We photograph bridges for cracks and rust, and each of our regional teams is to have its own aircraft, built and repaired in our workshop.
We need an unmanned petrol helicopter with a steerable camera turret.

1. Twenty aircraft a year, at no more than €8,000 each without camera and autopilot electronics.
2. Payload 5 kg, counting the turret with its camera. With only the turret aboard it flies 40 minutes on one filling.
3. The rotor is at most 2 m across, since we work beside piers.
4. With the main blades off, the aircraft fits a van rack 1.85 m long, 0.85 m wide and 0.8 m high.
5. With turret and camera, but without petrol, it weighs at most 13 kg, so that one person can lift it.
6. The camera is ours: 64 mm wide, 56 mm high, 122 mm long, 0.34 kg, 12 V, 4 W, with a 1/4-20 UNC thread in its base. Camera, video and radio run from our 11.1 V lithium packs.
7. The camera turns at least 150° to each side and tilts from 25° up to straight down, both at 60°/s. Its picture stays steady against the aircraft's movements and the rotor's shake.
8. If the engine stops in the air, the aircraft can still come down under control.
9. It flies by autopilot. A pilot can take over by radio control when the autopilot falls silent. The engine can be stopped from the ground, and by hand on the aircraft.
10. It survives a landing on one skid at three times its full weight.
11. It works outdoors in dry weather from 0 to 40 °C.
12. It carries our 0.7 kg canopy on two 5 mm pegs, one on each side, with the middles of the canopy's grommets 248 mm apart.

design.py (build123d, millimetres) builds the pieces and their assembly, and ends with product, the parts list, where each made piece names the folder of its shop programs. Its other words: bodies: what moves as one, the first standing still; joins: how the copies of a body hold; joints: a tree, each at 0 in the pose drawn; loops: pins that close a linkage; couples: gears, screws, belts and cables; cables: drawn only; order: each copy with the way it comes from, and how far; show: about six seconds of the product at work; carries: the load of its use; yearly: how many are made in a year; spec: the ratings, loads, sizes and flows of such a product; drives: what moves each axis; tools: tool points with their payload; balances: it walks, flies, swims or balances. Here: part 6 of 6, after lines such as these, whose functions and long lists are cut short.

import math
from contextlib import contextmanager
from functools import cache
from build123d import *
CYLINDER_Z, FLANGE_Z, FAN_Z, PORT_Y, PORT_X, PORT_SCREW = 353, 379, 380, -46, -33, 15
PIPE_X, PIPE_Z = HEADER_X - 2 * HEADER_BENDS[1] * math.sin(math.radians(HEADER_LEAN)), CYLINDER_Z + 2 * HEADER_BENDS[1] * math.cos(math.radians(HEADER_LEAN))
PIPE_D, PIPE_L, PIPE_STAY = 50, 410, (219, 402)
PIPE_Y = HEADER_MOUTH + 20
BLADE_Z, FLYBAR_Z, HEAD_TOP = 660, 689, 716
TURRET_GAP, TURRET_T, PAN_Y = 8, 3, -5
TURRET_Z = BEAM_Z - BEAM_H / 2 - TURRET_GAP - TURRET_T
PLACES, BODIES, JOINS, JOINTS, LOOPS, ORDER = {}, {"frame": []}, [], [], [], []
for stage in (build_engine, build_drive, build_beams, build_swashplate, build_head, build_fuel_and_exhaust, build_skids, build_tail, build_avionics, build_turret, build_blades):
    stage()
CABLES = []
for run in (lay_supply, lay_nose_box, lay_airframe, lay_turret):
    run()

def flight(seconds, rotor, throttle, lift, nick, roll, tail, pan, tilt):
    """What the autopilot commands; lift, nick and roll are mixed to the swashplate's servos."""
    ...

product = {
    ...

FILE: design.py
    # 11.1 V, avionics pack, 2.5 A: plug, 5 A fuse, switch, power board. There a 2 A fuse feeds the video transmitter and the turret board (socket 5),
    #   and a 1 A fuse the radio modem (1) and the magnetometer (3).
    # 7.4 V, servo pack, 16 A at stall and 4 A in flight: 30 A plug, 20 A fuse, XT60, and a 60 A transistor that the second switch turns on. Three pairs of
    #   10 A contacts feed two servos each (5.2 A): swashplate (sockets 2 and 6), throttle and tail (4). Each servo has three 3 A pins of its own, and its
    #   own plug, driver and potentiometer.
    # 5 V 3 A, converted from whichever pack is higher: autopilot board, inertial unit, receiver and Hall sensor (3). Both packs' voltages are read.
    # The servos' pulses come from the autopilot's processor or, at the pilot's switch or when it falls silent, from a small second one that reads the receiver.
    # Turret board: a bridge, limited to 0.9 A, each for the pan and the tilt motor (0.4 A), inputs for their encoders and the two gyros, 11.1 V and a
    #   serial zoom line for the camera. Each axis homes on its stop pin.
    # Stop: the magneto is earthed by the stop switch on the left frame, or by the power board's 250 V relay (socket 7) on a stop command or with both packs off;
    #   a processor's reset leaves the engine running. The throttle (socket 4) also stops it.
    "cables": CABLES,
    "tools": [{"on": "Turret plate-1", "at": [0, PAN_Y, TURRET_Z], "payload_kg": 5}],  # the rated payload includes the turret
    "carries": [{"on": ["Turret plate-1"], "newtons": 50}],
    "balances": True,
    "order": ORDER,
    "show": [
        flight(1, rotor=0, throttle=25, lift=20, nick=0, roll=0, tail=20, pan=0, tilt=20),
        flight(1.5, rotor=360, throttle=65, lift=35, nick=0, roll=0, tail=14, pan=-80, tilt=-15),
        flight(1.5, rotor=900, throttle=55, lift=25, nick=16, roll=0, tail=-6, pan=30, tilt=-75),
        flight(1.5, rotor=1440, throttle=55, lift=25, nick=0, roll=16, tail=10, pan=110, tilt=-30),
        flight(1, rotor=1800, throttle=0, lift=0, nick=0, roll=0, tail=0, pan=0, tilt=0),
    ],
    "spec": {
        "grams": 10000,
        "size": [None, None, HEAD_TOP],
        "volts": 11.1,
        "run_hours": 0.67,
        "flows": [{"of": "exhaust gas", "in": [PORT_X - 2, PORT_Y, CYLINDER_Z], "out": [PIPE_X, PIPE_Y + PIPE_L - 5, PIPE_Z], "bore": 12}],
    },
}
